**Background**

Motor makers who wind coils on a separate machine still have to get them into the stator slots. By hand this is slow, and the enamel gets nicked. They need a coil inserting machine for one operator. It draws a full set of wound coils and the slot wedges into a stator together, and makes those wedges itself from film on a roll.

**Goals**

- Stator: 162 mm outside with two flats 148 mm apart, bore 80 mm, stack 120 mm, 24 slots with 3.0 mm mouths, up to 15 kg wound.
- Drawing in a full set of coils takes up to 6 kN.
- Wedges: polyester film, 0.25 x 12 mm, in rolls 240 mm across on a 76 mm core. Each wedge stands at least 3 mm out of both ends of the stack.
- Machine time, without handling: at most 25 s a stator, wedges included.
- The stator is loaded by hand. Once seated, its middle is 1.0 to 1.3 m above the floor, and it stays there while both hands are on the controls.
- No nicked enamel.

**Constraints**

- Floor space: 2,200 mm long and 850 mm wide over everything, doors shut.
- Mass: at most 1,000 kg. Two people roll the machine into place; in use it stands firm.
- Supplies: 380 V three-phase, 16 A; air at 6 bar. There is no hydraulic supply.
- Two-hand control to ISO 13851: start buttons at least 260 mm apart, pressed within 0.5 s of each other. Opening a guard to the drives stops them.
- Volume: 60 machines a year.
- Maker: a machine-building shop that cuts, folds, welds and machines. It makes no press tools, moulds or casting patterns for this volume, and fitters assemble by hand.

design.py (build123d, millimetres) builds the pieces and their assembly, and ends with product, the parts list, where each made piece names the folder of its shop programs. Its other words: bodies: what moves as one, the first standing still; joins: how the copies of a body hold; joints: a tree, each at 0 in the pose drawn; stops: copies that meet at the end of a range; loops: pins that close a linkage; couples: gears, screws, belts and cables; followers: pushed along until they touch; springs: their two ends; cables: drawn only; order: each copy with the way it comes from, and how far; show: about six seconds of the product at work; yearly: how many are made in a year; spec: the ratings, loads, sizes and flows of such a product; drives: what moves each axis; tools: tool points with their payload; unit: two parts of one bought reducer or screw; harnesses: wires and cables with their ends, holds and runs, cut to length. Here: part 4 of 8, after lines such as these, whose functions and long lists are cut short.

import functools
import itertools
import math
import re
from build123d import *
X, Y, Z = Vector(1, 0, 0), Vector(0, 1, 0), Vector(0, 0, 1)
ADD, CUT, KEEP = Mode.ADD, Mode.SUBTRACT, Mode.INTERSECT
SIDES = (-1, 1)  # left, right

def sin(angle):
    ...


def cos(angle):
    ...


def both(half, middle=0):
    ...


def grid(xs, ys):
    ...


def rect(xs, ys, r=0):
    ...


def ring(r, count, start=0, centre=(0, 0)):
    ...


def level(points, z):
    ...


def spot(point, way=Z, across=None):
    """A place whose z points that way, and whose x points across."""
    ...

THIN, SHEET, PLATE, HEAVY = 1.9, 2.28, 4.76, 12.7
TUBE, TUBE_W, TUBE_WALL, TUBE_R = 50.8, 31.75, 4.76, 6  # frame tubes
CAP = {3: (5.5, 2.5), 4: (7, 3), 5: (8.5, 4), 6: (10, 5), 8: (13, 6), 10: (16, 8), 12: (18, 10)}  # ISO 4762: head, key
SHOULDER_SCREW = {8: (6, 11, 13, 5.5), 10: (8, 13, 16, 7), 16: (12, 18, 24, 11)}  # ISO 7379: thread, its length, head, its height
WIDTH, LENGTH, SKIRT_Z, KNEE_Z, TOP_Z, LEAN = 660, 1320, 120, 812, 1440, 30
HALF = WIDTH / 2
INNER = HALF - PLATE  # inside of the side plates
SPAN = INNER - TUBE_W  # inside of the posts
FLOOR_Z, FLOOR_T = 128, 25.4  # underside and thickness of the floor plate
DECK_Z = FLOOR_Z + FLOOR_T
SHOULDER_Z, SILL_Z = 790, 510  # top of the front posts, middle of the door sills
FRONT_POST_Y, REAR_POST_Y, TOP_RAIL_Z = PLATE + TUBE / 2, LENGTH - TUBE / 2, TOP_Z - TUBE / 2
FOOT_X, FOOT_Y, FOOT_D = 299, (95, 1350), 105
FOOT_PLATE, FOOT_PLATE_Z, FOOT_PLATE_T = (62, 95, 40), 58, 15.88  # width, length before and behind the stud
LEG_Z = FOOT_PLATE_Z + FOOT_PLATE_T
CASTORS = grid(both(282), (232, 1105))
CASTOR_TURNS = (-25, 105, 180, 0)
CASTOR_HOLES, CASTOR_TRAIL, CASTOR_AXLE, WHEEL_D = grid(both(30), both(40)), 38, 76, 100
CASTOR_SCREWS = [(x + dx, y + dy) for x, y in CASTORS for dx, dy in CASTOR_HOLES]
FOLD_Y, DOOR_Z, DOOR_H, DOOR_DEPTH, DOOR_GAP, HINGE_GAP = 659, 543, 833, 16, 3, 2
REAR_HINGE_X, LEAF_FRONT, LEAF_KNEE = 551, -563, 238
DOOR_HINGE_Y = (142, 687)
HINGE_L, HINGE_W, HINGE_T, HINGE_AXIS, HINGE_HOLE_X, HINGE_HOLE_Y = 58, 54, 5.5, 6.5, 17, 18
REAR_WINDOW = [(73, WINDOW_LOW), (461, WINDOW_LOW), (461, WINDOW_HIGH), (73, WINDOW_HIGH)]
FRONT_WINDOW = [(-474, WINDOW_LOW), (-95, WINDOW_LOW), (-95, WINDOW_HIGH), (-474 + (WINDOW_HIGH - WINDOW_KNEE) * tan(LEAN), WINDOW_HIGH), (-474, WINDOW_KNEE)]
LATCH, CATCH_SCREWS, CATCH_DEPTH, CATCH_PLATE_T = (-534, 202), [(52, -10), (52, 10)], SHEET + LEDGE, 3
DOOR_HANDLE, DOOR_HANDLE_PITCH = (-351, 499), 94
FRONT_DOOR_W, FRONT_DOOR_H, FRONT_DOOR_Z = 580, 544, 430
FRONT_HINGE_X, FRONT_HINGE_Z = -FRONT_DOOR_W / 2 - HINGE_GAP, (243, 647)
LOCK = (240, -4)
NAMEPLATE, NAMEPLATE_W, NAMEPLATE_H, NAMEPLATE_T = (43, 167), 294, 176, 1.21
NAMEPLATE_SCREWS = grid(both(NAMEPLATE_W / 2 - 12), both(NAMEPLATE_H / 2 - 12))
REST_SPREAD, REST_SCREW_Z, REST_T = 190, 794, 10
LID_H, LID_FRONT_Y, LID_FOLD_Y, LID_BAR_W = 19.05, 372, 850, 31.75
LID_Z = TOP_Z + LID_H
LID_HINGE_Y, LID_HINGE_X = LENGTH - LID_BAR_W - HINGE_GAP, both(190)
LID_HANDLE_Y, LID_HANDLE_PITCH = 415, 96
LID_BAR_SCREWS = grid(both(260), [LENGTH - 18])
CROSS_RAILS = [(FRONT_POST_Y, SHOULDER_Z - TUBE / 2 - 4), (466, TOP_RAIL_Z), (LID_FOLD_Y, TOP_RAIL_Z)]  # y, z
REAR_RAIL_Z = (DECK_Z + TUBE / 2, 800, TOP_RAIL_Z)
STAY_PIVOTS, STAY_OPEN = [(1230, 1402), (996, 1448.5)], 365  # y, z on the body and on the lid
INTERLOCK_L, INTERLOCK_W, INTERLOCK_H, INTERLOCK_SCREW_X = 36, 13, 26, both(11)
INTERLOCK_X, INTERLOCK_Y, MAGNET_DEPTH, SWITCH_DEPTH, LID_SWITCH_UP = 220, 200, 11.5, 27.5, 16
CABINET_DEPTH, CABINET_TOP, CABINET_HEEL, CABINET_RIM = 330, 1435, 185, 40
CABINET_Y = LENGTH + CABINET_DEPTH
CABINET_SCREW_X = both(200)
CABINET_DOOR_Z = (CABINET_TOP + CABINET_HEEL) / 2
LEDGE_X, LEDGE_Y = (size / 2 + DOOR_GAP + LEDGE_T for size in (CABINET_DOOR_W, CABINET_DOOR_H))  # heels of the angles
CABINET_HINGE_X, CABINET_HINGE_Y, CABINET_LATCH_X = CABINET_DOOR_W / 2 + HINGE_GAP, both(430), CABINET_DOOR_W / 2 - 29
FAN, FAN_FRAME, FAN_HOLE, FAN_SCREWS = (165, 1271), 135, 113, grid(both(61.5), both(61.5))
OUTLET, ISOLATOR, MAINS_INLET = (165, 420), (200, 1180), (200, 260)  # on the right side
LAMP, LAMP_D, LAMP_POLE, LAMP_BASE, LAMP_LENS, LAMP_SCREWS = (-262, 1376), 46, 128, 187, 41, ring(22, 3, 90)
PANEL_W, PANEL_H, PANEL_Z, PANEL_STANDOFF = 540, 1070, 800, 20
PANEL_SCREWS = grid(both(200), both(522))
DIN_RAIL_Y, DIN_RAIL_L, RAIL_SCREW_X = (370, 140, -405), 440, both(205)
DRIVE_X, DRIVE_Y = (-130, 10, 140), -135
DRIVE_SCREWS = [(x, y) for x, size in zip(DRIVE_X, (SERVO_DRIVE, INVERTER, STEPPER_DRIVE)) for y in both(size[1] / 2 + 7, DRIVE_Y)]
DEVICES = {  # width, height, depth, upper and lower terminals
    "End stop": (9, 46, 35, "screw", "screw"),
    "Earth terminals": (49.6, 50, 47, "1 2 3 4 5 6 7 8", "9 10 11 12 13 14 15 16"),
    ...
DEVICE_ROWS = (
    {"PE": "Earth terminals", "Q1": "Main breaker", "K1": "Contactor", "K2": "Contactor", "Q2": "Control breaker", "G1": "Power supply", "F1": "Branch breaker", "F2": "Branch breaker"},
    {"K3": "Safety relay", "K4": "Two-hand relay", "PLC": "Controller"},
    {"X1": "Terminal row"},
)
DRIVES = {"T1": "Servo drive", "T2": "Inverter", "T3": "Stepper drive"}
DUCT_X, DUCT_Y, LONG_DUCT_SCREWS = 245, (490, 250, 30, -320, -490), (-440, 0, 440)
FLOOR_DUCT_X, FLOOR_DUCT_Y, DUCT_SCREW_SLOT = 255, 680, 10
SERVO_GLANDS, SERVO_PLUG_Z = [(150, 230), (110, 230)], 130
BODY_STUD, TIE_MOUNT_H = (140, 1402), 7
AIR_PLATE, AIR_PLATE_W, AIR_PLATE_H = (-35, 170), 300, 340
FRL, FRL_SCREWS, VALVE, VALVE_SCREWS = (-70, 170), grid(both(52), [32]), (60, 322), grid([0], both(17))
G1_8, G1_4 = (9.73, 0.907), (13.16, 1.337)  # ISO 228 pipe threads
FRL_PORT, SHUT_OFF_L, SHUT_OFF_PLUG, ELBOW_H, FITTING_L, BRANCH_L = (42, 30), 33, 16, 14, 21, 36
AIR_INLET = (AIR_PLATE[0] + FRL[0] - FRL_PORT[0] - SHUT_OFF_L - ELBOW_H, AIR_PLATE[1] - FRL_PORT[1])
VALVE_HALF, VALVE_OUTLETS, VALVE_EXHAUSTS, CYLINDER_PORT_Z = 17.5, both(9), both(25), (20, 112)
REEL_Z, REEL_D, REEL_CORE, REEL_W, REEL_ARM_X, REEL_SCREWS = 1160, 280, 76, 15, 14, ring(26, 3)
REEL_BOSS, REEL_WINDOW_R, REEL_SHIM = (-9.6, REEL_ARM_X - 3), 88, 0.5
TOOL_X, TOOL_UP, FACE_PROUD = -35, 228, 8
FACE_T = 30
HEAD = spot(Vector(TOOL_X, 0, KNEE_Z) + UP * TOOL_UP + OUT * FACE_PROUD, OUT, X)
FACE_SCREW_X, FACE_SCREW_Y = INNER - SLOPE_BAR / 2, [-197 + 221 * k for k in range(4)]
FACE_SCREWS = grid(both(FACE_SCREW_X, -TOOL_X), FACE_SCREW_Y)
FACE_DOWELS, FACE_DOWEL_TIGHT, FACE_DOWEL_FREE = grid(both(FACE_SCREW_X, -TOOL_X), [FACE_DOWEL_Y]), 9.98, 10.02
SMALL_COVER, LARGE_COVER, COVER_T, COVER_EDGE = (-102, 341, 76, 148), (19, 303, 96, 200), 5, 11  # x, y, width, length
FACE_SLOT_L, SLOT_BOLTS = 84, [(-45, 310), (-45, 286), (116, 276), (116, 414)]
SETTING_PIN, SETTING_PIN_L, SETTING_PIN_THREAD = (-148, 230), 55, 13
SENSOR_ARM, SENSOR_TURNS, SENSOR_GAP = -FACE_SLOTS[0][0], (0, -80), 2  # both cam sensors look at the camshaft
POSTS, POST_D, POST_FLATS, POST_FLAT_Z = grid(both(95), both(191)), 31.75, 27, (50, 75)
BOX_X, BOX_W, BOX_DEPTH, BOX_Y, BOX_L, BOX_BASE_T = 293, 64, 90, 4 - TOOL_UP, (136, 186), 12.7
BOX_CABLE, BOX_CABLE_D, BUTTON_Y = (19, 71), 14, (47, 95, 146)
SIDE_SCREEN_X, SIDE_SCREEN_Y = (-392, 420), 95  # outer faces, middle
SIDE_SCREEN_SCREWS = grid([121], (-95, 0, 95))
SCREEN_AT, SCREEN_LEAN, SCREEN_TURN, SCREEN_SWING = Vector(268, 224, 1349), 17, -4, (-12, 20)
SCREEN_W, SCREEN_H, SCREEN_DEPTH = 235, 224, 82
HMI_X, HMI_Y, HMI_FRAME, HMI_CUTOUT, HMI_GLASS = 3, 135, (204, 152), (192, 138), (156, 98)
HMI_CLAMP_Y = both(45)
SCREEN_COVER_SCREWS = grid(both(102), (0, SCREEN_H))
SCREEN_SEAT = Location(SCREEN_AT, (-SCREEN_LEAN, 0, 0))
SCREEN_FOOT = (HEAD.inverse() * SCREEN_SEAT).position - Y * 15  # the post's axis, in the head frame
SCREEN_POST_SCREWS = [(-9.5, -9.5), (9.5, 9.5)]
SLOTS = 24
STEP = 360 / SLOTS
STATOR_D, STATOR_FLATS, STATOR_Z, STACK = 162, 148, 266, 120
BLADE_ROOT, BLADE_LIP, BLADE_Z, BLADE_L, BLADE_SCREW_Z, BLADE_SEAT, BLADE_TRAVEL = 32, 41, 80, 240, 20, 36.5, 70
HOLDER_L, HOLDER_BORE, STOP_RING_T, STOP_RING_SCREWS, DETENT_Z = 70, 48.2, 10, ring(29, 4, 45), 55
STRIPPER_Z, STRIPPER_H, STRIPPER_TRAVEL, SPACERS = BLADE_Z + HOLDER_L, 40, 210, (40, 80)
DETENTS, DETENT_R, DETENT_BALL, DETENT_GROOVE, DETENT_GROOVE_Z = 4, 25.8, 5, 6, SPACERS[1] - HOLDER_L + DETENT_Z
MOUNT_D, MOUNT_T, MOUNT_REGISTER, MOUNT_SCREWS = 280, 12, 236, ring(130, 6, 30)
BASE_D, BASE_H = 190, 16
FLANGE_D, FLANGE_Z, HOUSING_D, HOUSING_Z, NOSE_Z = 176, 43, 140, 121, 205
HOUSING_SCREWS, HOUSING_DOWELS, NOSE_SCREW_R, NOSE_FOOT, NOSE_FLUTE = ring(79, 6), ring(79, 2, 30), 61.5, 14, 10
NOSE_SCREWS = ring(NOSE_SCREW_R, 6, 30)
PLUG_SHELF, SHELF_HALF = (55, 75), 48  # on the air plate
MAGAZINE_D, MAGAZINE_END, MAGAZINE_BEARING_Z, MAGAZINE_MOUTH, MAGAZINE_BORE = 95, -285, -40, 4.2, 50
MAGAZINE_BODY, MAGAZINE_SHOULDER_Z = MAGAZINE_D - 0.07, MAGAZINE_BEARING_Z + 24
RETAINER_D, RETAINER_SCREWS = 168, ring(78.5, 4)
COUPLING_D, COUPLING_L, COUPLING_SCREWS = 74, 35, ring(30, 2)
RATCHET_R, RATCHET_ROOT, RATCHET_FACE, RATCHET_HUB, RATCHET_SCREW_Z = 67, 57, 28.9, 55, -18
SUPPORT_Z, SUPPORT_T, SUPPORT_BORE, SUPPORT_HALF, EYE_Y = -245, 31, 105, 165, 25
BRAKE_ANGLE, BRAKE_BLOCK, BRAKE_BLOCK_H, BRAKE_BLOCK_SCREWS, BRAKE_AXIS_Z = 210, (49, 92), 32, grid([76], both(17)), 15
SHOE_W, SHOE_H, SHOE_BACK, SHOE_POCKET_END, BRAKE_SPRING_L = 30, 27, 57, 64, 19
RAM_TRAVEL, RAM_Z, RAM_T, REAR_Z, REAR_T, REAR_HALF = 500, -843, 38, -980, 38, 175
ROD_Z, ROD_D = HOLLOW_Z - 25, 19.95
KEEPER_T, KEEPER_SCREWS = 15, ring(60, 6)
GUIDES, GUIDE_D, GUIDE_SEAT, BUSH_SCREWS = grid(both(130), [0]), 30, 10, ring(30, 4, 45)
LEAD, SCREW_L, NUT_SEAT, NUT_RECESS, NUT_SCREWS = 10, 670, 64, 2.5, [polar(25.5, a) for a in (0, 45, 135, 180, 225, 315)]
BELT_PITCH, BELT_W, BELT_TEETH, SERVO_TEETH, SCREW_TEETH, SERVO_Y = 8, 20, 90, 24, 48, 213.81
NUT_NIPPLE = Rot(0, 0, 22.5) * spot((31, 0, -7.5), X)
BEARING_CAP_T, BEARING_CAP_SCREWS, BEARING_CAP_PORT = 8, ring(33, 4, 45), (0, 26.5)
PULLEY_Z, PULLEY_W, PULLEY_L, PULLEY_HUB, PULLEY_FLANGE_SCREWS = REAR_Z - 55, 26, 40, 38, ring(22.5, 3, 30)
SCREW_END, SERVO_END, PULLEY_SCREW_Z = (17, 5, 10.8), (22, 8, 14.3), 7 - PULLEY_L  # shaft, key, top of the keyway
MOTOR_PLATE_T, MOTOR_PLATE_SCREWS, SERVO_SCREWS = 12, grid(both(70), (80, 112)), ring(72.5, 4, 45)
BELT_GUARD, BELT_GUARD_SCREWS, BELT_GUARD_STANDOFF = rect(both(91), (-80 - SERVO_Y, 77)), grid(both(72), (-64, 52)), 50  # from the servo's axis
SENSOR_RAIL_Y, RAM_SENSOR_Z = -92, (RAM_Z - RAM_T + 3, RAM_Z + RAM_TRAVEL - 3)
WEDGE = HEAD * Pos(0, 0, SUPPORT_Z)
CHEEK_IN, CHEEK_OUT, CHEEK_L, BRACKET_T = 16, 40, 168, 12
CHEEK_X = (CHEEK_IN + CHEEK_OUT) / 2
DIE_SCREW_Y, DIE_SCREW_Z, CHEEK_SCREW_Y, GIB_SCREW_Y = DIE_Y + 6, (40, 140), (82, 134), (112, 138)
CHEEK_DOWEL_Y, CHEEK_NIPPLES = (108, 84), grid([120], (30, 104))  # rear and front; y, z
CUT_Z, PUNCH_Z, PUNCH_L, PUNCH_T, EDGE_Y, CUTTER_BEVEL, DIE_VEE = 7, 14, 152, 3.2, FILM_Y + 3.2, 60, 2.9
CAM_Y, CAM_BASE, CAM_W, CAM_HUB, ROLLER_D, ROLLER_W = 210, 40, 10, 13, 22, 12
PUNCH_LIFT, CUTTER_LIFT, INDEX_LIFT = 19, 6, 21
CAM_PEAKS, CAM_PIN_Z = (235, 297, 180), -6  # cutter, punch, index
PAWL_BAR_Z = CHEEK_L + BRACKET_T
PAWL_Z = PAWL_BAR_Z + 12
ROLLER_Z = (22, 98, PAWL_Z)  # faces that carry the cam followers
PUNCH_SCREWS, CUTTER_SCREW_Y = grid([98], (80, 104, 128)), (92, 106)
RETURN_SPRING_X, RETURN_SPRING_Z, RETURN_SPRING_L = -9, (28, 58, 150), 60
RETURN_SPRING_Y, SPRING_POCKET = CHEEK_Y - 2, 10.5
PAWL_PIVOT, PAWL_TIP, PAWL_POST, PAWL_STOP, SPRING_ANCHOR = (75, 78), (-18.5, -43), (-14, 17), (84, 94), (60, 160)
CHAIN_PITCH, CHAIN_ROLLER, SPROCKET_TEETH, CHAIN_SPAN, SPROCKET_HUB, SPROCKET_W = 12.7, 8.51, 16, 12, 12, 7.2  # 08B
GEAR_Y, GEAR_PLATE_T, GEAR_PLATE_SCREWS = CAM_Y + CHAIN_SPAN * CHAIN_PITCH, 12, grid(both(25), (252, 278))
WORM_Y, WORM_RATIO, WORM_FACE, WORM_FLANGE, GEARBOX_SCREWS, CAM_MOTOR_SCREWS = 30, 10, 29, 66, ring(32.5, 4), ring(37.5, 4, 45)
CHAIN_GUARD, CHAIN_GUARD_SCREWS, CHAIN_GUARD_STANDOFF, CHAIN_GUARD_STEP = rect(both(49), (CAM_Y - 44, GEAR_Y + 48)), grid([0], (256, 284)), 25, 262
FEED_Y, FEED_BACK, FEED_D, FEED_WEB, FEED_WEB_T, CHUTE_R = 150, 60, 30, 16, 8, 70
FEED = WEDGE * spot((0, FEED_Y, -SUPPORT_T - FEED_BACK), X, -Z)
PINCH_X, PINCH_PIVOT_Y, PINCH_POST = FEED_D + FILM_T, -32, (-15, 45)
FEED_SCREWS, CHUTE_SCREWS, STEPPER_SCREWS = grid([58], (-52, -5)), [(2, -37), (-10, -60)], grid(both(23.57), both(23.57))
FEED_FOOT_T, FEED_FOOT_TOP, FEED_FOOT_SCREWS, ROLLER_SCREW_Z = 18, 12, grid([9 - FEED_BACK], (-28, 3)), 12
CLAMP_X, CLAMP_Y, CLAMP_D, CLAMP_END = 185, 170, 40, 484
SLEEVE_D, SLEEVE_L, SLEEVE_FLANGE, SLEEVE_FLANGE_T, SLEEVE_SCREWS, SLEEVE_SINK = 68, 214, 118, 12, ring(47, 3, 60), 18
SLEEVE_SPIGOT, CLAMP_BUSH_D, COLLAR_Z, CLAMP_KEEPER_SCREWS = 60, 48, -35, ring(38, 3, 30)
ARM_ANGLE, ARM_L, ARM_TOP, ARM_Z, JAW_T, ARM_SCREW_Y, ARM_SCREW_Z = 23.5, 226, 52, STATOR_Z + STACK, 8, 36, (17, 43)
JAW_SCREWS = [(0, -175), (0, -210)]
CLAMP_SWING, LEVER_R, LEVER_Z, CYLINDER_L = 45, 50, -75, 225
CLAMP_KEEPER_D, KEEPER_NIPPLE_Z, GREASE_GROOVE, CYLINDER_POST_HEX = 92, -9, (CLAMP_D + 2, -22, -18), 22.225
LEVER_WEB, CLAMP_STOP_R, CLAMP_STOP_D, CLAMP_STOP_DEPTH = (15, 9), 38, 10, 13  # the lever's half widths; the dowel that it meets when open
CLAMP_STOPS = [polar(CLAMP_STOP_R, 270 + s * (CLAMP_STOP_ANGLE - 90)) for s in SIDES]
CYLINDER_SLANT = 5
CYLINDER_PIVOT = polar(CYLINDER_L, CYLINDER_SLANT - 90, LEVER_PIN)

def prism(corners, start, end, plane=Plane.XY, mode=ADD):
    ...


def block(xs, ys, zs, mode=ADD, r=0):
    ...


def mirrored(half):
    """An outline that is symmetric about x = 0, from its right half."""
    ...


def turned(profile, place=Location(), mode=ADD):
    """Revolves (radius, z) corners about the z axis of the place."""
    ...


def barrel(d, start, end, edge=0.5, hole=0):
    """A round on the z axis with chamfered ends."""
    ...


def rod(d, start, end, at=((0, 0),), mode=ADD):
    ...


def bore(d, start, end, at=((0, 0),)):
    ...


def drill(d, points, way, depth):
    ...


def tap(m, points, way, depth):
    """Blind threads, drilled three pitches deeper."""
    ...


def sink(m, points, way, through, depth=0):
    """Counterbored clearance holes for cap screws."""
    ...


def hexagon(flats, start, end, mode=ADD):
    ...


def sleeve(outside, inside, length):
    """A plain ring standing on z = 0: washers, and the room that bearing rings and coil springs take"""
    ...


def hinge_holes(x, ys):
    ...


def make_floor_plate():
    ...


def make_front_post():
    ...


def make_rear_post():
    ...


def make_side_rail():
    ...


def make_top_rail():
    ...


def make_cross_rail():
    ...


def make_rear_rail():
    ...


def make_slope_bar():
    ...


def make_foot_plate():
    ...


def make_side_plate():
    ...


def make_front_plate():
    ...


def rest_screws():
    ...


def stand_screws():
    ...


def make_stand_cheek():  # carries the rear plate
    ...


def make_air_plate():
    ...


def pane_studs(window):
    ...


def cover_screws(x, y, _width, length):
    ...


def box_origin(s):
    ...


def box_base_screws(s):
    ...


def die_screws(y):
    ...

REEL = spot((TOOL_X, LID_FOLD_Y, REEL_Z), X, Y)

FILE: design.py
def make_clamp_arm():
    with BuildPart() as arm:
        prism(mirrored([(15, -ARM_L), (15, -100, 20), (27, -52, 10), (27, 22, 10), (23, ARM_TOP, 2)]), 2, 58)
        prism([(-ARM_L, JAW_T), (-100, JAW_T), (-52, 2), (ARM_TOP, 2), (ARM_TOP, 58), (-52, 58), (-100, 44), (-ARM_L, 44)], -30, 30, Plane.YZ, KEEP)
        bore(CLAMP_D, 0, 60)
        block(both(1), (0, ARM_TOP), (0, 60), CUT)  # slit
        sink(8, [(27, ARM_SCREW_Y, z) for z in ARM_SCREW_Z], -X, 27, 11)
        drill(8, [(0, ARM_SCREW_Y, z) for z in ARM_SCREW_Z], -X, 27)
        tap(5, level(JAW_SCREWS, JAW_T), Z, 11)
    return arm.part


@functools.cache
def make_right_jaw():
    tool = (Rot(0, 0, ARM_ANGLE) * Pos(-CLAMP_X, -CLAMP_Y)).position
    with BuildPart() as jaw:
        prism([(19, -ARM_L - 3, 3), (19, -160, 3), (-12, -160), (-48, -172, 3), (-48, -200), (-22, -ARM_L - 12, 3)], 0, JAW_T)
        bore(126, 0, JAW_T, [(tool.X, tool.Y)])  # clears the slot cuffs
        sink(5, level(JAW_SCREWS, 0), Z, JAW_T, 5.2)
    return jaw.part


def make_left_jaw():
    return mirror(make_right_jaw(), Plane.YZ)


def make_cylinder_post():
    length = -FACE_T - LEVER_Z - 8
    with BuildPart() as post:
        hexagon(CYLINDER_POST_HEX, -length, 0)
        barrel(12, -2, 16, 1)
        turned(rect((4.7, 7), (0, 4)), mode=CUT)  # thread relief
        tap(6, [(0, 0, -length)], Z, 14)
    return post.part


def make_cylinder_barrel():  # ISO 6432, bore 25; origin in the pivot eye, whose pin lies along x
    with BuildPart() as cylinder:
        turned([(0, 12), (15, 12), (15, 28), (13.5, 28), (13.5, 104), (15, 104), (15, 120), (11, 120), (11, 140), (0, 140)])
        prism(rect(both(10), (-10, 13), 6), -7.9, 7.9, Plane.YZ)
        drill(8.05, [(-8, 0, 0)], X, 16)
        bore(10.1, 30, 140)
        drill(G1_8[0], [(-15, 0, z) for z in CYLINDER_PORT_Z], X, 7)
    return cylinder.part


def make_cylinder_rod():  # with its clevis; origin in the clevis pin
    with BuildPart() as piston:
        rod(10, -150, -30)
        prism(rect(both(10), (-40, 12), 5), -10, 10, Plane.YZ)
        block(both(5), both(11), (-20, 13), CUT)
        drill(10, [(-10, 0, 0)], X, 20)
    return piston.part


# ======== Standard fasteners


@functools.cache
def make_fastener(name):
    """By its standard and size. Screws bear on z = 0 and point down; nuts and dowels stand on z = 0."""
    standard, size = name.split()
    m, length = [*map(int, size.lstrip("M").split("x")), 0][:2]
    with BuildPart() as piece:
        if standard == "ISO4762":
            turned([(0, -length), (m / 2 - 0.4, -length), (m / 2, 0.4 - length), (m / 2, 0), (CAP[m][0] / 2, 0), (CAP[m][0] / 2, 0.9 * m), (CAP[m][0] / 2 - 0.1 * m, m), (0, m)])
            hexagon(CAP[m][1], 0.45 * m, m, CUT)
        elif standard == "ISO7380":
            turned([(0, -length), (m / 2, -length), (m / 2, 0), (0.95 * m, 0), (0.95 * m, 0.1 * m), (0.75 * m, 0.36 * m), (0.4 * m, 0.55 * m), (0, 0.55 * m)])
            hexagon(m / 2 + 0.5, 0.22 * m, m, CUT)
        elif standard == "ISO10642":
            turned([(0, -length), (m / 2, -length), (m / 2, -0.62 * m), (1.12 * m, 0), (0, 0)])
            hexagon(m / 2 + 0.5, -0.4 * m, 0, CUT)
        elif standard == "ISO4017":
            rod(m, -length, 0)
            hexagon({5: 8, 8: 13, 12: 18}[m], 0, {5: 3.5, 8: 5.3, 12: 7.5}[m])
        elif standard == "ISO4026":
            barrel(m, -length, 0, 0.4)
            hexagon(m / 2, -m / 2, 0, CUT)
        elif standard == "ISO7379":
            thread, thread_l, head, head_h = SHOULDER_SCREW[m]
            rod(thread, -length - thread_l, 0)
            rod(m - 0.04, -length, 0)
            barrel(head, 0, head_h, 0.3)
            hexagon(m / 2, head_h / 2, head_h, CUT)
        elif standard in ("ISO4032", "ISO4035"):  # full and thin nuts
            height = 14.8 if standard == "ISO4032" else 8
            hexagon(24, 0, height)
            bore(m, 0, height)
        elif standard == "ISO7040":
            hexagon(13, 0, 6.8)
            barrel(12.2, 5, 9.2, 0.9)
            bore(m, 0, 9.2)
        elif standard == "ISO7089":
            outside, inside, thickness = {8: (16, 8.4, 1.6), 12: (24, 13, 2.5)}[m]
            rod(outside, 0, thickness)
            bore(inside, 0, thickness)
        elif standard == "ISO8752":  # spring pin
            barrel(m, 0, length, 0.5, m - 2)
            block(both(0.3), (-m, 0), (0, length), CUT)
        elif standard == "DIN71412":  # grease nipple
            turned([(0, -5.5), (2.4, -5.5), (3, -4.9), (3, 3), (2.45, 4.4), (2.45, 5.8), (3.25, 6.8), (3.25, 7.9), (1.6, 10.5), (1, 10.5), (1, 10), (0, 10)])
            prism(ring(3.5 / cos(30), 6, 30), 0, 3)
            bore(2.5, -5.5, 3)
            with Locations((0, 0, 9.6)):
                Sphere(0.9)
        elif standard == "DIN580":  # eye bolt
            turned([(0, -17), (m / 2, -17), (m / 2, 0), (12.5, 0), (12.5, 4), (9, 8), (0, 8)])
            with Locations((0, 0, 22.6)):
                Torus(17.5, 5, rotation=(90, 0, 0))
        else:  # ISO 2338 dowel
            barrel(m, 0, length, 0.3)
    return piece.part


# ======== Places

WORLD = Location()
POST_X = both(INNER - TUBE_W / 2)
FEET = grid(both(FOOT_X), FOOT_Y)
FORKS = [Pos(x, y, FLOOR_Z) * Rot(0, 0, angle) for (x, y), angle in zip(CASTORS, CASTOR_TURNS)]
WHEELS = [fork * spot((-CASTOR_TRAIL, 0, -CASTOR_AXLE), Y) for fork in FORKS]


def on(frames, points=((0, 0),), z=0, way=Z):
    """Places at these points of each frame, at one height."""
    return [frame * spot((x, y, z), way, X if abs(way.Z) == 1 else Z) for frame in (frames if isinstance(frames, list) else [frames]) for x, y in points]


def around(frame, r, z, count, first=0):
    """Places round the frame's z axis that look outward."""
    return [frame * Rot(0, 0, first + 360 * k / count) * spot((r, 0, z), X) for k in range(count)]


def spokes(z, first):
    return [HEAD * Rot(0, 0, first + STEP * k) * Pos(0, 0, z) for k in range(SLOTS)]


def upright(x, y=0, z=0):
    """For plates that stand along the machine."""
    return spot((x, y, z), X, Y)


def on_door(s, points, z=0, turn=0):
    """Places on a side door: x to the rear, z outward."""
    return [spot((s * HALF, FOLD_Y + x, DOOR_Z + y), X * s, Y) * Pos(0, 0, z) * Rot(0, 0, s * turn) for x, y in points]


def on_doors(points, z=0, turn=0):
    return on_door(-1, points, z, turn) + on_door(1, points, z, turn)


def behind_doors(gap, thickness):
    face = HALF - SHEET - gap
    return [upright(x, FOLD_Y, DOOR_Z) for x in (thickness - face, face)]


HALF_TURN = Rot(0, 0, 180)
FRONT = spot((0, 0, FRONT_DOOR_Z), -Y, X)
REAR = spot((0, CABINET_Y, CABINET_DOOR_Z), Y, -X)
LID = Pos(0, LID_FOLD_Y, LID_Z)
LID_HANDLE = Pos(0, LID_HANDLE_Y, LID_Z)
DOOR_HANDLES = on_doors([DOOR_HANDLE], turn=90 - LEAN)
HINGES = {  # a pair for each leaf
    "left rear leaf": on_door(-1, grid([REAR_HINGE_X], DOOR_HINGE_Y)),
    "right rear leaf": on_door(1, grid([REAR_HINGE_X], DOOR_HINGE_Y)),
    "left front leaf": on_door(-1, grid([0], DOOR_HINGE_Y)),
    "right front leaf": on_door(1, grid([0], DOOR_HINGE_Y)),
    "front door": [FRONT * Pos(FRONT_HINGE_X, z - FRONT_DOOR_Z) * HALF_TURN for z in FRONT_HINGE_Z],
    "cabinet door": on(REAR, grid([CABINET_HINGE_X], CABINET_HINGE_Y)),
    "rear lid": [Pos(x, LID_HINGE_Y, LID_Z) * Rot(0, 0, 90) for x in LID_HINGE_X],
    "front lid": [Pos(x, LID_FOLD_Y, LID_Z) * Rot(0, 0, 90) for x in LID_HINGE_X],
}
ALL_HINGES = sum(HINGES.values(), [])
HUNG_ON_SHEET = {"left front leaf": "Left rear leaf", "right front leaf": "Right rear leaf", "cabinet door": "Hinge jamb", "front lid": "Rear lid"}
HINGE_NUTS = [  # the sheet that each is welded to, and its place
    (sheet, place)
    for leaf, hinges in HINGES.items()
    for s, sheet in zip(SIDES, (leaf.capitalize(), HUNG_ON_SHEET.get(leaf)))
    if sheet
    for place in on(hinges, hinge_holes(s * HINGE_HOLE_X, [0]), -SHEET, -Z)
]
LATCHES = on_doors([LATCH], turn=180)
FRONT_LOCK, CABINET_LOCK = FRONT * Pos(*LOCK), REAR * Pos(-CABINET_LATCH_X, 0) * HALF_TURN
LEDGES = [REAR * Rot(0, 0, 90 * k) * spot((-(LEDGE_X, LEDGE_Y)[k % 2], 0, -CATCH_DEPTH), -Y, X) for k in range(4)]  # latch side, sill, hinge side, head
DOOR_MAGNETS = [*[Pos(x, INTERLOCK_Y, DOOR_Z + SHEET) * Rot(0, 0, 90) for x in both(HALF - MAGNET_DEPTH)], Pos(INTERLOCK_X, MAGNET_DEPTH, FRONT_DOOR_Z - FRONT_DOOR_H / 2 + SHEET)]
DOOR_SWITCHES = [*[Pos(x, INTERLOCK_Y, SILL_Z + TUBE / 2) * Rot(0, 0, 90) for x in both(HALF - SWITCH_DEPTH)], Pos(INTERLOCK_X, SWITCH_DEPTH, DECK_Z)]
LID_SWITCH, LID_MAGNET = (spot((INTERLOCK_X, CROSS_RAILS[1][0] + TUBE / 2, z), Y, X) for z in (TOP_RAIL_Z + LID_SWITCH_UP, LID_Z - SHEET - INTERLOCK_W / 2))
PANE_STUDS = on(on_doors(pane_studs(REAR_WINDOW), -SHEET) + on_doors(pane_studs(FRONT_WINDOW), -SHEET), way=-Z)

VENTS = [spot((s * HALF, LENGTH + y, z), X * s, Y * s) for s, (y, z) in zip(SIDES, (FAN, OUTLET))]
GLAND = upright(HALF, LENGTH + MAINS_INLET[0], MAINS_INLET[1])
LAMP_FOOT = Pos(*LAMP, CABINET_TOP)
PANEL = spot((0, LENGTH + 2 * SHEET + PANEL_STANDOFF, PANEL_Z), Y, -X)
SHORT_DUCTS = on(PANEL, grid([0], DUCT_Y))
LONG_DUCTS = [place * Rot(0, 0, 90) for place in on(PANEL, grid(both(-DUCT_X), [0])) + on(WORLD, grid(both(FLOOR_DUCT_X), [FLOOR_DUCT_Y]), DECK_Z)]  # left and right, on the panel and on the floor
BACK_GLANDS = [spot((x, LENGTH, z), -Y) for x, z in SERVO_GLANDS]
EARTH_STUDS = [spot((BODY_STUD[0], LENGTH, BODY_STUD[1]), Y, X), spot((80, LENGTH + SHEET, 1390), Y, X), spot((SHEET - HALF, CABINET_Y - 60, 1080), X, -Y), REAR * spot((240, 60, -SHEET), -Z, X)]
STAY_PINS = [upright(-SPAN, y, z) for y, z in STAY_PIVOTS]
STAY_SHUT = STAY_PINS[1].position - STAY_PINS[0].position
STAY_EYES = [spot(pin.position + X * 8, STAY_SHUT, X) for pin in STAY_PINS]


def lay_out_devices():
    """Each device's name and its place on the panel, by its tag."""
    laid = {tag: (name, x, DRIVE_Y) for (tag, name), x in zip(DRIVES.items(), DRIVE_X)}
    for y, row in zip(DIN_RAIL_Y, DEVICE_ROWS):
        x = RAIL_SCREW_X[0] + 20
        for tag, name in ((f"first at {y}", "End stop"), *row.items(), (f"last at {y}", "End stop")):
            laid[tag] = name, x + DEVICES[name][0] / 2, y
            x += DEVICES[name][0]
    return laid


TAGS = lay_out_devices()


def tagged(tag):
    name = TAGS[tag][0]
    return f"{name} {[other for other in TAGS if TAGS[other][0] == name].index(tag) + 1}"


def on_panel(model, name):
    return each(model(name), on(PANEL, [(x, y) for other, x, y in TAGS.values() if other == name]))


SIDE_SCREENS = [HEAD * Pos(x, SIDE_SCREEN_Y) * Rot(0, 0, turn) for x, turn in zip(SIDE_SCREEN_X, (0, 180))]
BOXES = on(HEAD, [box_origin(s) for s in SIDES])
STARTS = on(BOXES, [(0, BUTTON_Y[0])], BOX_DEPTH)
SELECTOR, RESET = on(BOXES, [(0, BUTTON_Y[1])], BOX_DEPTH)
STOP = BOXES[1] * Pos(0, BUTTON_Y[2], BOX_DEPTH)
BUTTONS = [STARTS[0], SELECTOR, STARTS[1], RESET, STOP]
MAIN_SWITCH = upright(HALF, LENGTH + ISOLATOR[0], ISOLATOR[1])
SCREEN_STAND = HEAD * Pos(SCREEN_FOOT.X, SCREEN_FOOT.Y)
SWIVEL = SCREEN_SEAT * Rot(0, 0, SCREEN_TURN)
SCREEN = SWIVEL * Rot(90, 0, 0)
HMI = SCREEN * Pos(HMI_X, HMI_Y, SCREEN_DEPTH / 2)
HMI_CLAMPS = [HMI * Rot(0, 0, turn) * Pos(HMI_CUTOUT[0] / 2 - 0.5, y) for turn, y in grid((0, 180), HMI_CLAMP_Y)]
SENSOR_BLOCKS = [HEAD * Pos(*bolt, -FACE_T) * Rot(0, 0, turn) * Pos(0, -12) for bolt, turn in zip(SLOT_BOLTS[::2], SENSOR_TURNS)]
CAMSHAFT = WEDGE * Pos(0, CAM_Y)
CAM_SENSORS = [holder * spot((SENSOR_ARM, (holder.inverse() * CAMSHAFT).position.Y + CAM_BASE + INDEX_LIFT + SENSOR_GAP, -17), -Y) for holder in SENSOR_BLOCKS]
REEL_SENSOR = REEL * spot((0, REEL_WINDOW_R, REEL_W / 2 + THIN + 2.5), -Z)
RAM_SENSORS = [HEAD * spot((0, -70, z), Y) for z in RAM_SENSOR_Z]
SENSOR_NUTS = [holder * spot((SENSOR_ARM, 3 * s - 17, -17), Y * s, Z) for holder in SENSOR_BLOCKS for s in SIDES]
SENSOR_NUTS += [HEAD * spot((0, SENSOR_RAIL_Y + 6.35 * s, z), Y * s) for z in RAM_SENSOR_Z for s in SIDES]
SENSOR_NUTS += on(REEL, [(0, REEL_WINDOW_R)], REEL_ARM_X + HEAVY)

STATOR = HEAD * Pos(0, 0, STATOR_Z)
BLADE_DETENTS = on(around(HEAD, DETENT_R, BLADE_Z + DETENT_Z, DETENTS, STEP / 2), way=-Z)
BRAKE = WEDGE * Rot(0, 0, BRAKE_ANGLE)
BRAKE_SPRING = BRAKE * spot((SHOE_BACK, 0, BRAKE_AXIS_Z), X, Y)
RAM = HEAD * Pos(0, 0, RAM_Z)
BALL_BUSHES = on(RAM, GUIDES, -RAM_T)
BALL_NUT = RAM * Pos(0, 0, NUT_RECESS - RAM_T)
BUFFERS = on(BALL_BUSHES, z=-10) + on(BALL_BUSHES, z=54 + RAM_TRAVEL, way=-Z)
TAPERS = on(HEAD, z=REAR_Z - 16) + on(HEAD, z=REAR_Z - REAR_T + 16, way=-Z)
BEARING_CAPS = [HEAD * Pos(0, 0, REAR_Z), HEAD * spot((0, 0, REAR_Z - REAR_T), -Z, X)]
SERVO = HEAD * spot((0, SERVO_Y, REAR_Z - REAR_T), -Z, -X)
PULLEYS = on(HEAD, grid([0], (0, SERVO_Y)), PULLEY_Z)
MOTOR_PLATE_BACK, SUPPORT_BACK = SERVO * Pos(0, 0, MOTOR_PLATE_T), WEDGE * spot((0, 0, -SUPPORT_T), -Z, -X)

CAMS = [CAMSHAFT * Pos(0, 0, z + 1) * Rot(0, 0, -90 - peak) for z, peak in zip(ROLLER_Z, CAM_PEAKS)]
CAM_BEARINGS = [CAMSHAFT * Pos(0, 0, z) for z in (-SUPPORT_T, CHEEK_L)]
SPROCKETS = on(WEDGE, grid([0], (CAM_Y, GEAR_Y)), -SUPPORT_T)
GIBS = [WEDGE * Pos(s * CHEEK_X, sum(GIB_SCREW_Y) / 2, PAWL_BAR_Z) * Rot(0, 0, 90 - 90 * s) for s in SIDES]
PAWL = WEDGE * Pos(*PAWL_PIVOT, PAWL_Z)
PAWL_POSTS = [PAWL * Pos(*PAWL_POST, 16), WEDGE * Pos(*SPRING_ANCHOR, PAWL_Z + 16)]
RETURN_SPRINGS = [WEDGE * spot((RETURN_SPRING_X, RETURN_SPRING_Y, z), Y) for z in RETURN_SPRING_Z]
GEARBOX = WEDGE * Pos(0, GEAR_Y, GEAR_PLATE_T + WORM_FACE)
CAM_MOTOR = GEARBOX * spot((WORM_FLANGE, WORM_Y, 0), -X, -Y)
STEPPER = FEED * spot((0, 0, FEED_WEB + FEED_WEB_T), -Z, -X)
PINCH = FEED * Pos(PINCH_X, 0)
PINCH_POSTS = on(FEED, [(PINCH_X, PINCH_POST[1]), PINCH_POST], FEED_WEB + FEED_WEB_T + 6.1)

CLAMPS = on(HEAD, grid(both(CLAMP_X), [CLAMP_Y]))
CLAMP_SHAFTS = [clamp * Rot(0, 0, 90 + s * (90 - CLAMP_SWING / 2)) for s, clamp in zip(SIDES, CLAMPS)]
ARMS = [clamp * Pos(0, 0, ARM_Z) * Rot(0, 0, -s * ARM_ANGLE) for s, clamp in zip(SIDES, CLAMPS)]
CYLINDER_POSTS = on(HEAD, grid(both(CYLINDER_PIVOT[0]), [CYLINDER_PIVOT[1]]))
CYLINDERS = [post * spot((0, 0, LEVER_Z), (-s * sin(CYLINDER_SLANT), cos(CYLINDER_SLANT), 0), Z) for s, post in zip(SIDES, CYLINDER_POSTS)]
CLEVISES = on(CYLINDERS, z=CYLINDER_L)
REED_SWITCHES = [cylinder * Pos(0, 0, 85) * Rot(0, 0, 90 - 90 * s) for s, cylinder in zip(SIDES, CYLINDERS)]

THROTTLES = [cylinder * spot((-15, 0, z), -X, (0, -s * sin(turn), -cos(turn))) for s, cylinder in zip(SIDES, CYLINDERS) for z, turn in zip(CYLINDER_PORT_Z, (0, -25))]

AIR = spot((*AIR_PLATE, DECK_Z), -Y, X)
SHELF = AIR * spot((*PLUG_SHELF, SHELF_HALF), Y, X)
FLOOR_FITTING, SHOP_AIR = Pos(*AIR_INLET, DECK_Z), spot((*AIR_INLET, FLOOR_Z), -Z, Y)
SHUT_OFF, AIR_OUTLET = (AIR * Pos(*FRL) * spot((s * FRL_PORT[0], 0, FRL_PORT[1]), X * s, -Y) for s in SIDES)
SHUT_OFF_STEM, INLET_ELBOW = SHUT_OFF * spot((0, 10, SHUT_OFF_PLUG), Y, Z), SHUT_OFF * Pos(0, 0, SHUT_OFF_L)
CLAMP_VALVE = AIR * Pos(*VALVE) * Rot(0, 0, -90)
VALVE_INLET, *SILENCERS = on(CLAMP_VALVE, grid([VALVE_HALF], (0, *VALVE_EXHAUSTS)), 11, X)
BRANCHES = on(CLAMP_VALVE, grid([-VALVE_HALF], VALVE_OUTLETS), 11, -X)

BOX_GLANDS = [box * spot((-s * BOX_CABLE[0], BOX_CABLE[1], -FACE_T), -Z, Y) for s, box in zip(SIDES, BOXES)]
TIE_MOUNTS = {  # what each is stuck to, and its place; the cable runs along y
    **{f"exit {hand}": ("Rear rail 1", Pos(x, REAR_POST_Y + 5, DECK_Z + TUBE)) for hand, x in zip(("left", "right"), both(DUCT_X))},
    **{f"servo {n}": ("Rear rail 2", spot((x, LENGTH - TUBE, REAR_RAIL_Z[1]), -Y, X)) for n, (x, _) in enumerate(SERVO_GLANDS, 1)},
    "reel 1": ("Cross rail 3", spot((70, LID_FOLD_Y - TUBE / 2, TOP_RAIL_Z - 10), -Y, X) * Rot(0, 0, -15)),
    "reel 2": ("Cross rail 3", spot((190, LID_FOLD_Y - TUBE / 2, TOP_RAIL_Z + 5), -Y, Z)),
    **{f"reel {n}": ("Top rail 2", spot((SPAN, y, TOP_RAIL_Z), -X, Z)) for n, y in enumerate((740, 645, 550), 3)},
    "lid": ("Cross rail 2", spot((270, CROSS_RAILS[1][0] + TUBE / 2, TOP_RAIL_Z - 10), Y, X)),
    "door": ("Floor plate", Pos(FLOOR_DUCT_X, 95, DECK_Z)),
    **{f"valve {n}": ("Air plate", AIR * Pos(130, y)) for n, y in enumerate((190, 80), 1)},
    "valve 3": ("Floor plate", Pos(150, 150, DECK_Z) * Rot(0, 0, 90)),
    "rear plate": ("Rear plate", HEAD * Pos(-95, -112, REAR_Z) * Rot(0, 0, 90)),
    **{f"ram {n}": ("Stand cheek 1", upright(TOOL_X - REAR_HALF, y, z) * Rot(0, 0, -20)) for n, (y, z) in enumerate(((880, 350), (845, 255)), 1)},
    "ram 3": ("Floor plate", Pos(-185, 770, DECK_Z)),
    **{f"hose {n}": ("Faceplate", HEAD * spot((s * x, y, -FACE_T), -Z, X)) for n, (s, (x, y)) in enumerate(grid(SIDES, ((150, -135), (190, -150))), 1)},
    "cam": ("Faceplate", HEAD * spot((250, 290, -FACE_T), -Z, Y)),
    "stepper": ("Support plate", WEDGE * spot((140, 68, -SUPPORT_T), -Z, Y)),
    **{f"mains {n}": ("Cabinet right side", spot((HALF - SHEET, LENGTH + MAINS_INLET[0], z), -X, Y)) for n, z in enumerate(range(540, 1021, 120), 1)},
}


def tension_spring(posts, wire, d):
    """Hooked into the grooves of two posts."""
    start, end = (post.position for post in posts)
    return spot(start + (end - start).normalized() * 2.51, end - start) * sleeve(d, d - 2 * wire, (end - start).length - 5.02)


FASTENERS = {  # size, places; screws in what turns, strikes or swings go in with thread locker
    "Foot nut": ("ISO4035 M16", on(WORLD, FEET, FOOT_PLATE_Z, -Z)),
    "Castor screw": ("ISO4017 M8x16", on(WORLD, CASTOR_SCREWS, FLOOR_Z - 4, -Z)),
    "Hinge screw": ("ISO10642 M5x12", on(ALL_HINGES, hinge_holes(HINGE_HOLE_X, [0]), HINGE_T)),
    "Leaf screw": ("ISO10642 M5x12", on(ALL_HINGES, hinge_holes(-HINGE_HOLE_X, [0]), HINGE_T)),
    "Door handle screw": ("ISO4762 M5x10", on(DOOR_HANDLES, ring(DOOR_HANDLE_PITCH / 2, 2), -SHEET, -Z)),
    "Lid handle screw": ("ISO4762 M5x10", on(LID_HANDLE, ring(LID_HANDLE_PITCH / 2, 2), -SHEET, -Z)),
    "Catch screw": ("ISO7380 M5x20", on(LATCHES, CATCH_SCREWS, CATCH_PLATE_T)),
    "Nameplate screw": ("ISO7380 M4x6", on(FRONT * Pos(*NAMEPLATE), NAMEPLATE_SCREWS, NAMEPLATE_T)),
    "Lid bar screw": ("ISO4762 M6x20", on(WORLD, LID_BAR_SCREWS, LID_Z - 7)),
    "Interlock screw": ("ISO7380 M4x30", on([*DOOR_SWITCHES, LID_SWITCH], grid(INTERLOCK_SCREW_X, [0]), INTERLOCK_H)),
    "Magnet screw": ("ISO7380 M4x30", on(DOOR_MAGNETS, grid(INTERLOCK_SCREW_X, [0]), INTERLOCK_H)),
    "Rest screw": ("ISO4762 M6x20", on(WORLD, grid(rest_screws(), [-THIN - REST_T]), REST_SCREW_Z, -Y)),
    "Cabinet screw": ("ISO4762 M8x12", [spot((x, LENGTH + SHEET, z), Y) for x, z in grid(CABINET_SCREW_X, REAR_RAIL_Z)]),
    "Vent screw": ("ISO7380 M4x12", on(VENTS, FAN_SCREWS, 8)),
    "Lamp screw": ("ISO7380 M4x8", on(LAMP_FOOT, LAMP_SCREWS, 4)),
    "Panel screw": ("ISO4762 M5x10", on(PANEL, PANEL_SCREWS)),
    "Rail screw": ("ISO7380 M4x8", on(PANEL, grid(RAIL_SCREW_X, DIN_RAIL_Y), 1) + on(PANEL, DRIVE_SCREWS, 3)),
    "Duct screw": ("ISO7380 M4x8", on(SHORT_DUCTS, grid(RAIL_SCREW_X, [0]), 2) + on(LONG_DUCTS, grid(LONG_DUCT_SCREWS, [0]), 2)),
    "Stay pivot": ("ISO7379 8x16", on(STAY_PINS, z=16)),
    "Air unit screw": ("ISO4762 M5x10", on(AIR * Pos(*FRL), FRL_SCREWS, 2)),
    "Valve screw": ("ISO4762 M4x30", on(CLAMP_VALVE, VALVE_SCREWS, 22)),
    "Faceplate screw": ("ISO4762 M12x40", on(HEAD, FACE_SCREWS, -13)),
    "Faceplate dowel": ("ISO2338 10x50", on(HEAD, FACE_DOWELS, -52)),
    "Cover screw": ("ISO7380 M5x12", on(HEAD, cover_screws(*SMALL_COVER) + cover_screws(*LARGE_COVER), COVER_T)),
    "Setting pin screw": ("ISO4762 M6x40", on(HEAD, [SETTING_PIN], -FACE_T, -Z)),
    "Slot washer": ("ISO7089 M8", on(HEAD, SLOT_BOLTS)),
    "Slot bolt": ("ISO4017 M8x50", on(HEAD, SLOT_BOLTS, 1.6)),
    "Box base screw": ("ISO4762 M6x16", [place for s, box in zip(SIDES, BOXES) for place in on(box, box_base_screws(s), BOX_BASE_T - 7)]),
    "Box screw": ("ISO7380 M4x8", on(BOXES, z=BOX_BASE_T / 2, way=-Y) + [box * spot((0, end, BOX_BASE_T / 2), Y) for box, end in zip(BOXES, BOX_L)]),
    "Side screen screw": ("ISO4762 M8x16", on(SIDE_SCREENS, SIDE_SCREEN_SCREWS, PLATE)),
    "Screen post screw": ("ISO4762 M6x40", on(SCREEN_STAND, SCREEN_POST_SCREWS, -FACE_T, -Z)),
    "Screen cover screw": ("ISO7380 M4x6", [SCREEN * spot((x, y, 10 - SCREEN_DEPTH / 2), Y if y else -Y) for x, y in SCREEN_COVER_SCREWS]),
    "Touch clamp screw": ("ISO4762 M4x25", on(HMI_CLAMPS, [(6, 0)], -THIN - 25, -Z)),
    "Mounting screw": ("ISO4762 M8x20", on(HEAD, MOUNT_SCREWS, -8)),
    "Housing screw": ("ISO4762 M6x45", on(HEAD, HOUSING_SCREWS, FLANGE_Z - 7)),
    "Housing dowel": ("ISO2338 6x28", on(HEAD, HOUSING_DOWELS, BASE_H - 15)),
    "Nose screw": ("ISO4762 M5x25", on(HEAD, NOSE_SCREWS, HOUSING_Z + NOSE_FOOT)),
    "Blade screw": ("ISO4762 M3x10", around(HEAD, BLADE_SEAT, BLADE_Z + BLADE_SCREW_Z, SLOTS, STEP / 2)),
    "Stop ring screw": ("ISO4762 M4x12", on(HEAD, STOP_RING_SCREWS, BLADE_Z - STOP_RING_T + 5, -Z)),
    "Stripper screw": ("ISO4762 M10x35", on(HEAD, z=STRIPPER_Z + STRIPPER_H - 11)),
    "Rod cap screw": ("ISO4762 M8x20", on(HEAD, z=ROD_Z - 6, way=-Z)),
    "Retainer screw": ("ISO7380 M4x10", on(HEAD, RETAINER_SCREWS, MAGAZINE_BEARING_Z - SHEET, -Z)),
    "Coupling screw": ("ISO4762 M5x40", on(HEAD, COUPLING_SCREWS, MAGAZINE_END + 6, -Z)),
    "Ratchet screw": ("ISO4026 M6x8", around(HEAD, MAGAZINE_BODY / 2 + 8, MAGAZINE_BEARING_Z + RATCHET_SCREW_Z, 2, STEP / 2)),
    "Brake block screw": ("ISO4762 M6x35", on(BRAKE, BRAKE_BLOCK_SCREWS, BRAKE_BLOCK_H - 7)),
    "Brake screw": ("ISO4026 M16x30", on(BRAKE_SPRING, z=BRAKE_SPRING_L + 30)),
    "Brake nut": ("ISO4032 M16", on(BRAKE_SPRING, z=BRAKE_BLOCK[1] - SHOE_BACK)),
    "Post screw": ("ISO4762 M12x40", on(HEAD, POSTS[::2], -13)),
    "Post stud": ("ISO4026 M12x40", on(HEAD, POSTS[1::2], -FACE_T - 24, -Z)),
    "Support screw": ("ISO4762 M12x40", on(WEDGE, POSTS, 13 - SUPPORT_T, -Z)),
    "Front guide screw": ("ISO4762 M12x40", on(WEDGE, GUIDES)),
    "Rear guide screw": ("ISO4762 M12x50", on(HEAD, GUIDES, REAR_Z - REAR_T, -Z)),
    "Front sensor rail screw": ("ISO4762 M6x40", on(WEDGE, [(0, SENSOR_RAIL_Y)])),
    "Rear sensor rail screw": ("ISO4762 M6x50", on(HEAD, [(0, SENSOR_RAIL_Y)], REAR_Z - REAR_T, -Z)),
    "Collar screw": ("ISO4762 M6x16", on(BUFFERS, [(21, 4)], -12.5, Y)),
    "Keeper screw": ("ISO4762 M6x25", on(RAM, KEEPER_SCREWS, KEEPER_T)),
    "Ball bush screw": ("ISO4762 M6x16", on(BALL_BUSHES, BUSH_SCREWS, -3.9, -Z)),
    "Ball nut screw": ("ISO4762 M6x25", on(BALL_NUT, NUT_SCREWS, -12, -Z)),
    "Ball nut nipple": ("DIN71412 M6", [BALL_NUT * NUT_NIPPLE]),
    "Bearing cap screw": ("ISO4762 M5x16", on(BEARING_CAPS, BEARING_CAP_SCREWS, BEARING_CAP_T)),
    "Bearing nipple": ("DIN71412 M6", on(BEARING_CAPS[0], [BEARING_CAP_PORT], BEARING_CAP_T)),
    "Grease plug": ("ISO4026 M6x6", on(BEARING_CAPS[1], [BEARING_CAP_PORT], BEARING_CAP_T)),
    "Eye bolt": ("DIN580 M10", [HEAD * spot((s * x, EYE_Y, z), X * s, Y) for x, z in ((SUPPORT_HALF, SUPPORT_Z - SUPPORT_T / 2), (REAR_HALF, REAR_Z - REAR_T / 2)) for s in SIDES]),
    "Motor plate screw": ("ISO4762 M10x35", on(HEAD, MOTOR_PLATE_SCREWS, REAR_Z - REAR_T - MOTOR_PLATE_T, -Z)),
    "Servo screw": ("ISO4762 M8x25", on(SERVO, SERVO_SCREWS, -12, -Z)),
    "Pulley screw": ("ISO4026 M6x8", [wheel * spot((end[0] / 2 + 8, 0, PULLEY_SCREW_Z), X) for wheel, end in zip(PULLEYS, (SCREW_END, SERVO_END))]),
    "Pulley flange screw": ("ISO7380 M3x8", on(PULLEYS[1], PULLEY_FLANGE_SCREWS) + on(PULLEYS[1], PULLEY_FLANGE_SCREWS, -PULLEY_W, -Z)),
    "Belt guard screw": ("ISO7380 M5x10", on(MOTOR_PLATE_BACK, BELT_GUARD_SCREWS, BELT_GUARD_STANDOFF + THIN)),
    "Stand washer": ("ISO7089 M12", [spot(point + X * s * (REAR_HALF + HEAVY), X * s) for s in SIDES for point in stand_screws()]),
    "Stand screw": ("ISO4762 M12x30", [spot(point + X * s * (REAR_HALF + HEAVY + 2.5), X * s) for s in SIDES for point in stand_screws()]),
    "Die screw": ("ISO4762 M6x20", [WEDGE * spot(point, -Y) for point in die_screws(DIE_SCREW_Y)]),
    "Cheek screw": ("ISO4762 M8x35", on(WEDGE, grid(both(CHEEK_X), CHEEK_SCREW_Y), 9 - SUPPORT_T, -Z)),
    "Cheek dowel": ("ISO2338 6x24", on(WEDGE, grid(both(CHEEK_X), CHEEK_DOWEL_Y[:1]), 14, -Z) + on(WEDGE, grid(both(CHEEK_X), CHEEK_DOWEL_Y[1:]), CHEEK_L - 14)),
    "Cheek nipple": ("DIN71412 M6", [WEDGE * spot((s * CHEEK_OUT, y, z), X * s) for s in SIDES for y, z in CHEEK_NIPPLES]),
    "Gib screw": ("ISO4762 M8x40", on(WEDGE, grid(both(CHEEK_X), GIB_SCREW_Y), PAWL_BAR_Z + 17)),
    "Punch screw": ("ISO4762 M5x12", [WEDGE * spot((PUNCH_T / 2, y, z), X) for y, z in PUNCH_SCREWS]),
    "Cutter screw": ("ISO4762 M5x12", on(WEDGE, grid([0], CUTTER_SCREW_Y), CUT_Z + 6)),
    "Pawl pivot": ("ISO7379 8x10", on(PAWL, z=10)),
    "Pawl stop": ("ISO8752 6x20", on(WEDGE, [PAWL_STOP], PAWL_BAR_Z + 1)),
    "Cam pin": ("ISO8752 5x32", on(CAMS, [(-16, 0)], CAM_PIN_Z, X)),
    "Sprocket pin": ("ISO8752 5x40", on(SPROCKETS, [(-20, 0)], -SPROCKET_HUB / 2, X)),
    "Gear plate screw": ("ISO4762 M8x30", on(WEDGE, GEAR_PLATE_SCREWS, GEAR_PLATE_T)),
    "Gearbox screw": ("ISO4762 M6x16", on(WEDGE * Pos(0, GEAR_Y), GEARBOX_SCREWS, 7, -Z)),
    "Gear shaft screw": ("ISO4762 M5x10", on(GEARBOX, z=33)),
    "Cam motor screw": ("ISO4017 M5x14", on(CAM_MOTOR, CAM_MOTOR_SCREWS, 6)),
    "Chain guard screw": ("ISO7380 M5x10", on(SUPPORT_BACK, CHAIN_GUARD_SCREWS, CHAIN_GUARD_STANDOFF + THIN)),
    "Feed screw": ("ISO4762 M8x35", [FEED * spot((FEED_FOOT_T - FEED_BACK, y, z), X) for z, y in FEED_SCREWS]),
    "Feed bracket screw": ("ISO4762 M6x20", on(FEED, FEED_FOOT_SCREWS, FEED_WEB, -Z)),
    "Chute screw": ("ISO4762 M5x30", on(FEED, CHUTE_SCREWS, -8, -Z)),
    "Stepper screw": ("ISO4762 M5x12", on(STEPPER, STEPPER_SCREWS, -5, -Z)),
    "Roller screw": ("ISO4026 M4x8", on(FEED, [(0, 11.5)], ROLLER_SCREW_Z, Y)),
    "Pinch pivot": ("ISO7379 8x8", on(PINCH, [(0, PINCH_PIVOT_Y)], 8, -Z)),
    "Pinch axle": ("ISO7379 8x16", on(PINCH, z=-7.9, way=-Z)),
    "Reel axle": ("ISO7379 16x25", on(REEL, z=REEL_ARM_X - 25, way=-Z)),
    "Reel screw": ("ISO7380 M4x8", [place for s in SIDES for place in on(REEL, REEL_SCREWS, s * (REEL_W / 2 + THIN), Z * s)]),
    "Sleeve screw": ("ISO10642 M8x25", on(CLAMPS, SLEEVE_SCREWS, SLEEVE_FLANGE_T)),
    "Clamp keeper screw": ("ISO4762 M6x30", on(CLAMPS, CLAMP_KEEPER_SCREWS, -FACE_T - 17, -Z)),
    "Clamp stop": ("ISO2338 10x40", [place for clamp, stop in zip(CLAMPS, CLAMP_STOPS) for place in on(clamp, [stop], CLAMP_STOP_DEPTH - 24 - FACE_T, -Z)]),
    "Clamp nipple": ("DIN71412 M6", on(CLAMPS, [(0, CLAMP_KEEPER_D / 2)], KEEPER_NIPPLE_Z - FACE_T, Y)),
    "Lever screw": ("ISO4762 M12x25", on(CLAMPS, z=LEVER_Z - 7.9, way=-Z)),
    "Clevis pin": ("ISO7379 10x20", on(CLEVISES, [(10, 0)], way=X)),
    "Clevis nut": ("ISO7040 M8", on(CLEVISES, [(-10, 0)], way=-X)),
    "Cylinder pivot": ("ISO7379 8x16", on(CYLINDER_POSTS, z=LEVER_Z - 8, way=-Z)),
    "Arm screw": ("ISO4762 M8x35", [arm * spot((16, ARM_SCREW_Y, z), X) for arm in ARMS for z in ARM_SCREW_Z]),
    "Jaw screw": ("ISO4762 M5x12", on(ARMS, JAW_SCREWS, 5.2, -Z)),
}


def each(piece, places):
    return [place * piece for place in places]


def fasteners(name):
    size, places = FASTENERS[name]
    return each(make_fastener(size), places)


def on_axis(z):
    return HEAD * Pos(0, 0, z)


if __name__ == "__main__":
    assembly = Compound(
        children=[
            Pos(0, 0, FLOOR_Z) * make_floor_plate(),  # Floor plate
            *each(make_front_post(), on(WORLD, grid(POST_X, [FRONT_POST_Y]), LEG_Z)),  # Front post
            *each(make_rear_post(), on(WORLD, grid(POST_X, [REAR_POST_Y]), LEG_Z)),  # Rear post
            *each(make_side_rail(), [Pos(x, PLATE + TUBE, z) for x, z in grid(POST_X, (DECK_Z + TUBE / 2, SILL_Z))]),  # Side rail
            *each(make_top_rail(), on(WORLD, grid(POST_X, [LENGTH - TUBE]), TOP_RAIL_Z)),  # Top rail
            *each(make_cross_rail(), [Pos(0, y, z) for y, z in CROSS_RAILS]),  # Cross rail
            *each(make_rear_rail(), [Pos(0, REAR_POST_Y, z) for z in REAR_RAIL_Z]),  # Rear rail
            *each(make_slope_bar(), on(HEAD, grid(both(FACE_SCREW_X, -TOOL_X), [0]), -FACE_T)),  # Slope bar
            *each(make_foot_plate(), on(WORLD, FEET, FOOT_PLATE_Z)),  # Foot plate
            *each(make_side_plate(), [upright(x, FOLD_Y, DOOR_Z) for x in (-INNER, HALF)]),  # Side plate
            FRONT * make_front_plate(),  # Front plate
            *each(make_stand_cheek(), [upright(TOOL_X + x, stand_screws()[0].Y, DECK_Z) for x in (-REAR_HALF - HEAVY, REAR_HALF)]),  # Stand cheek
            AIR * make_air_plate(),  # Air plate
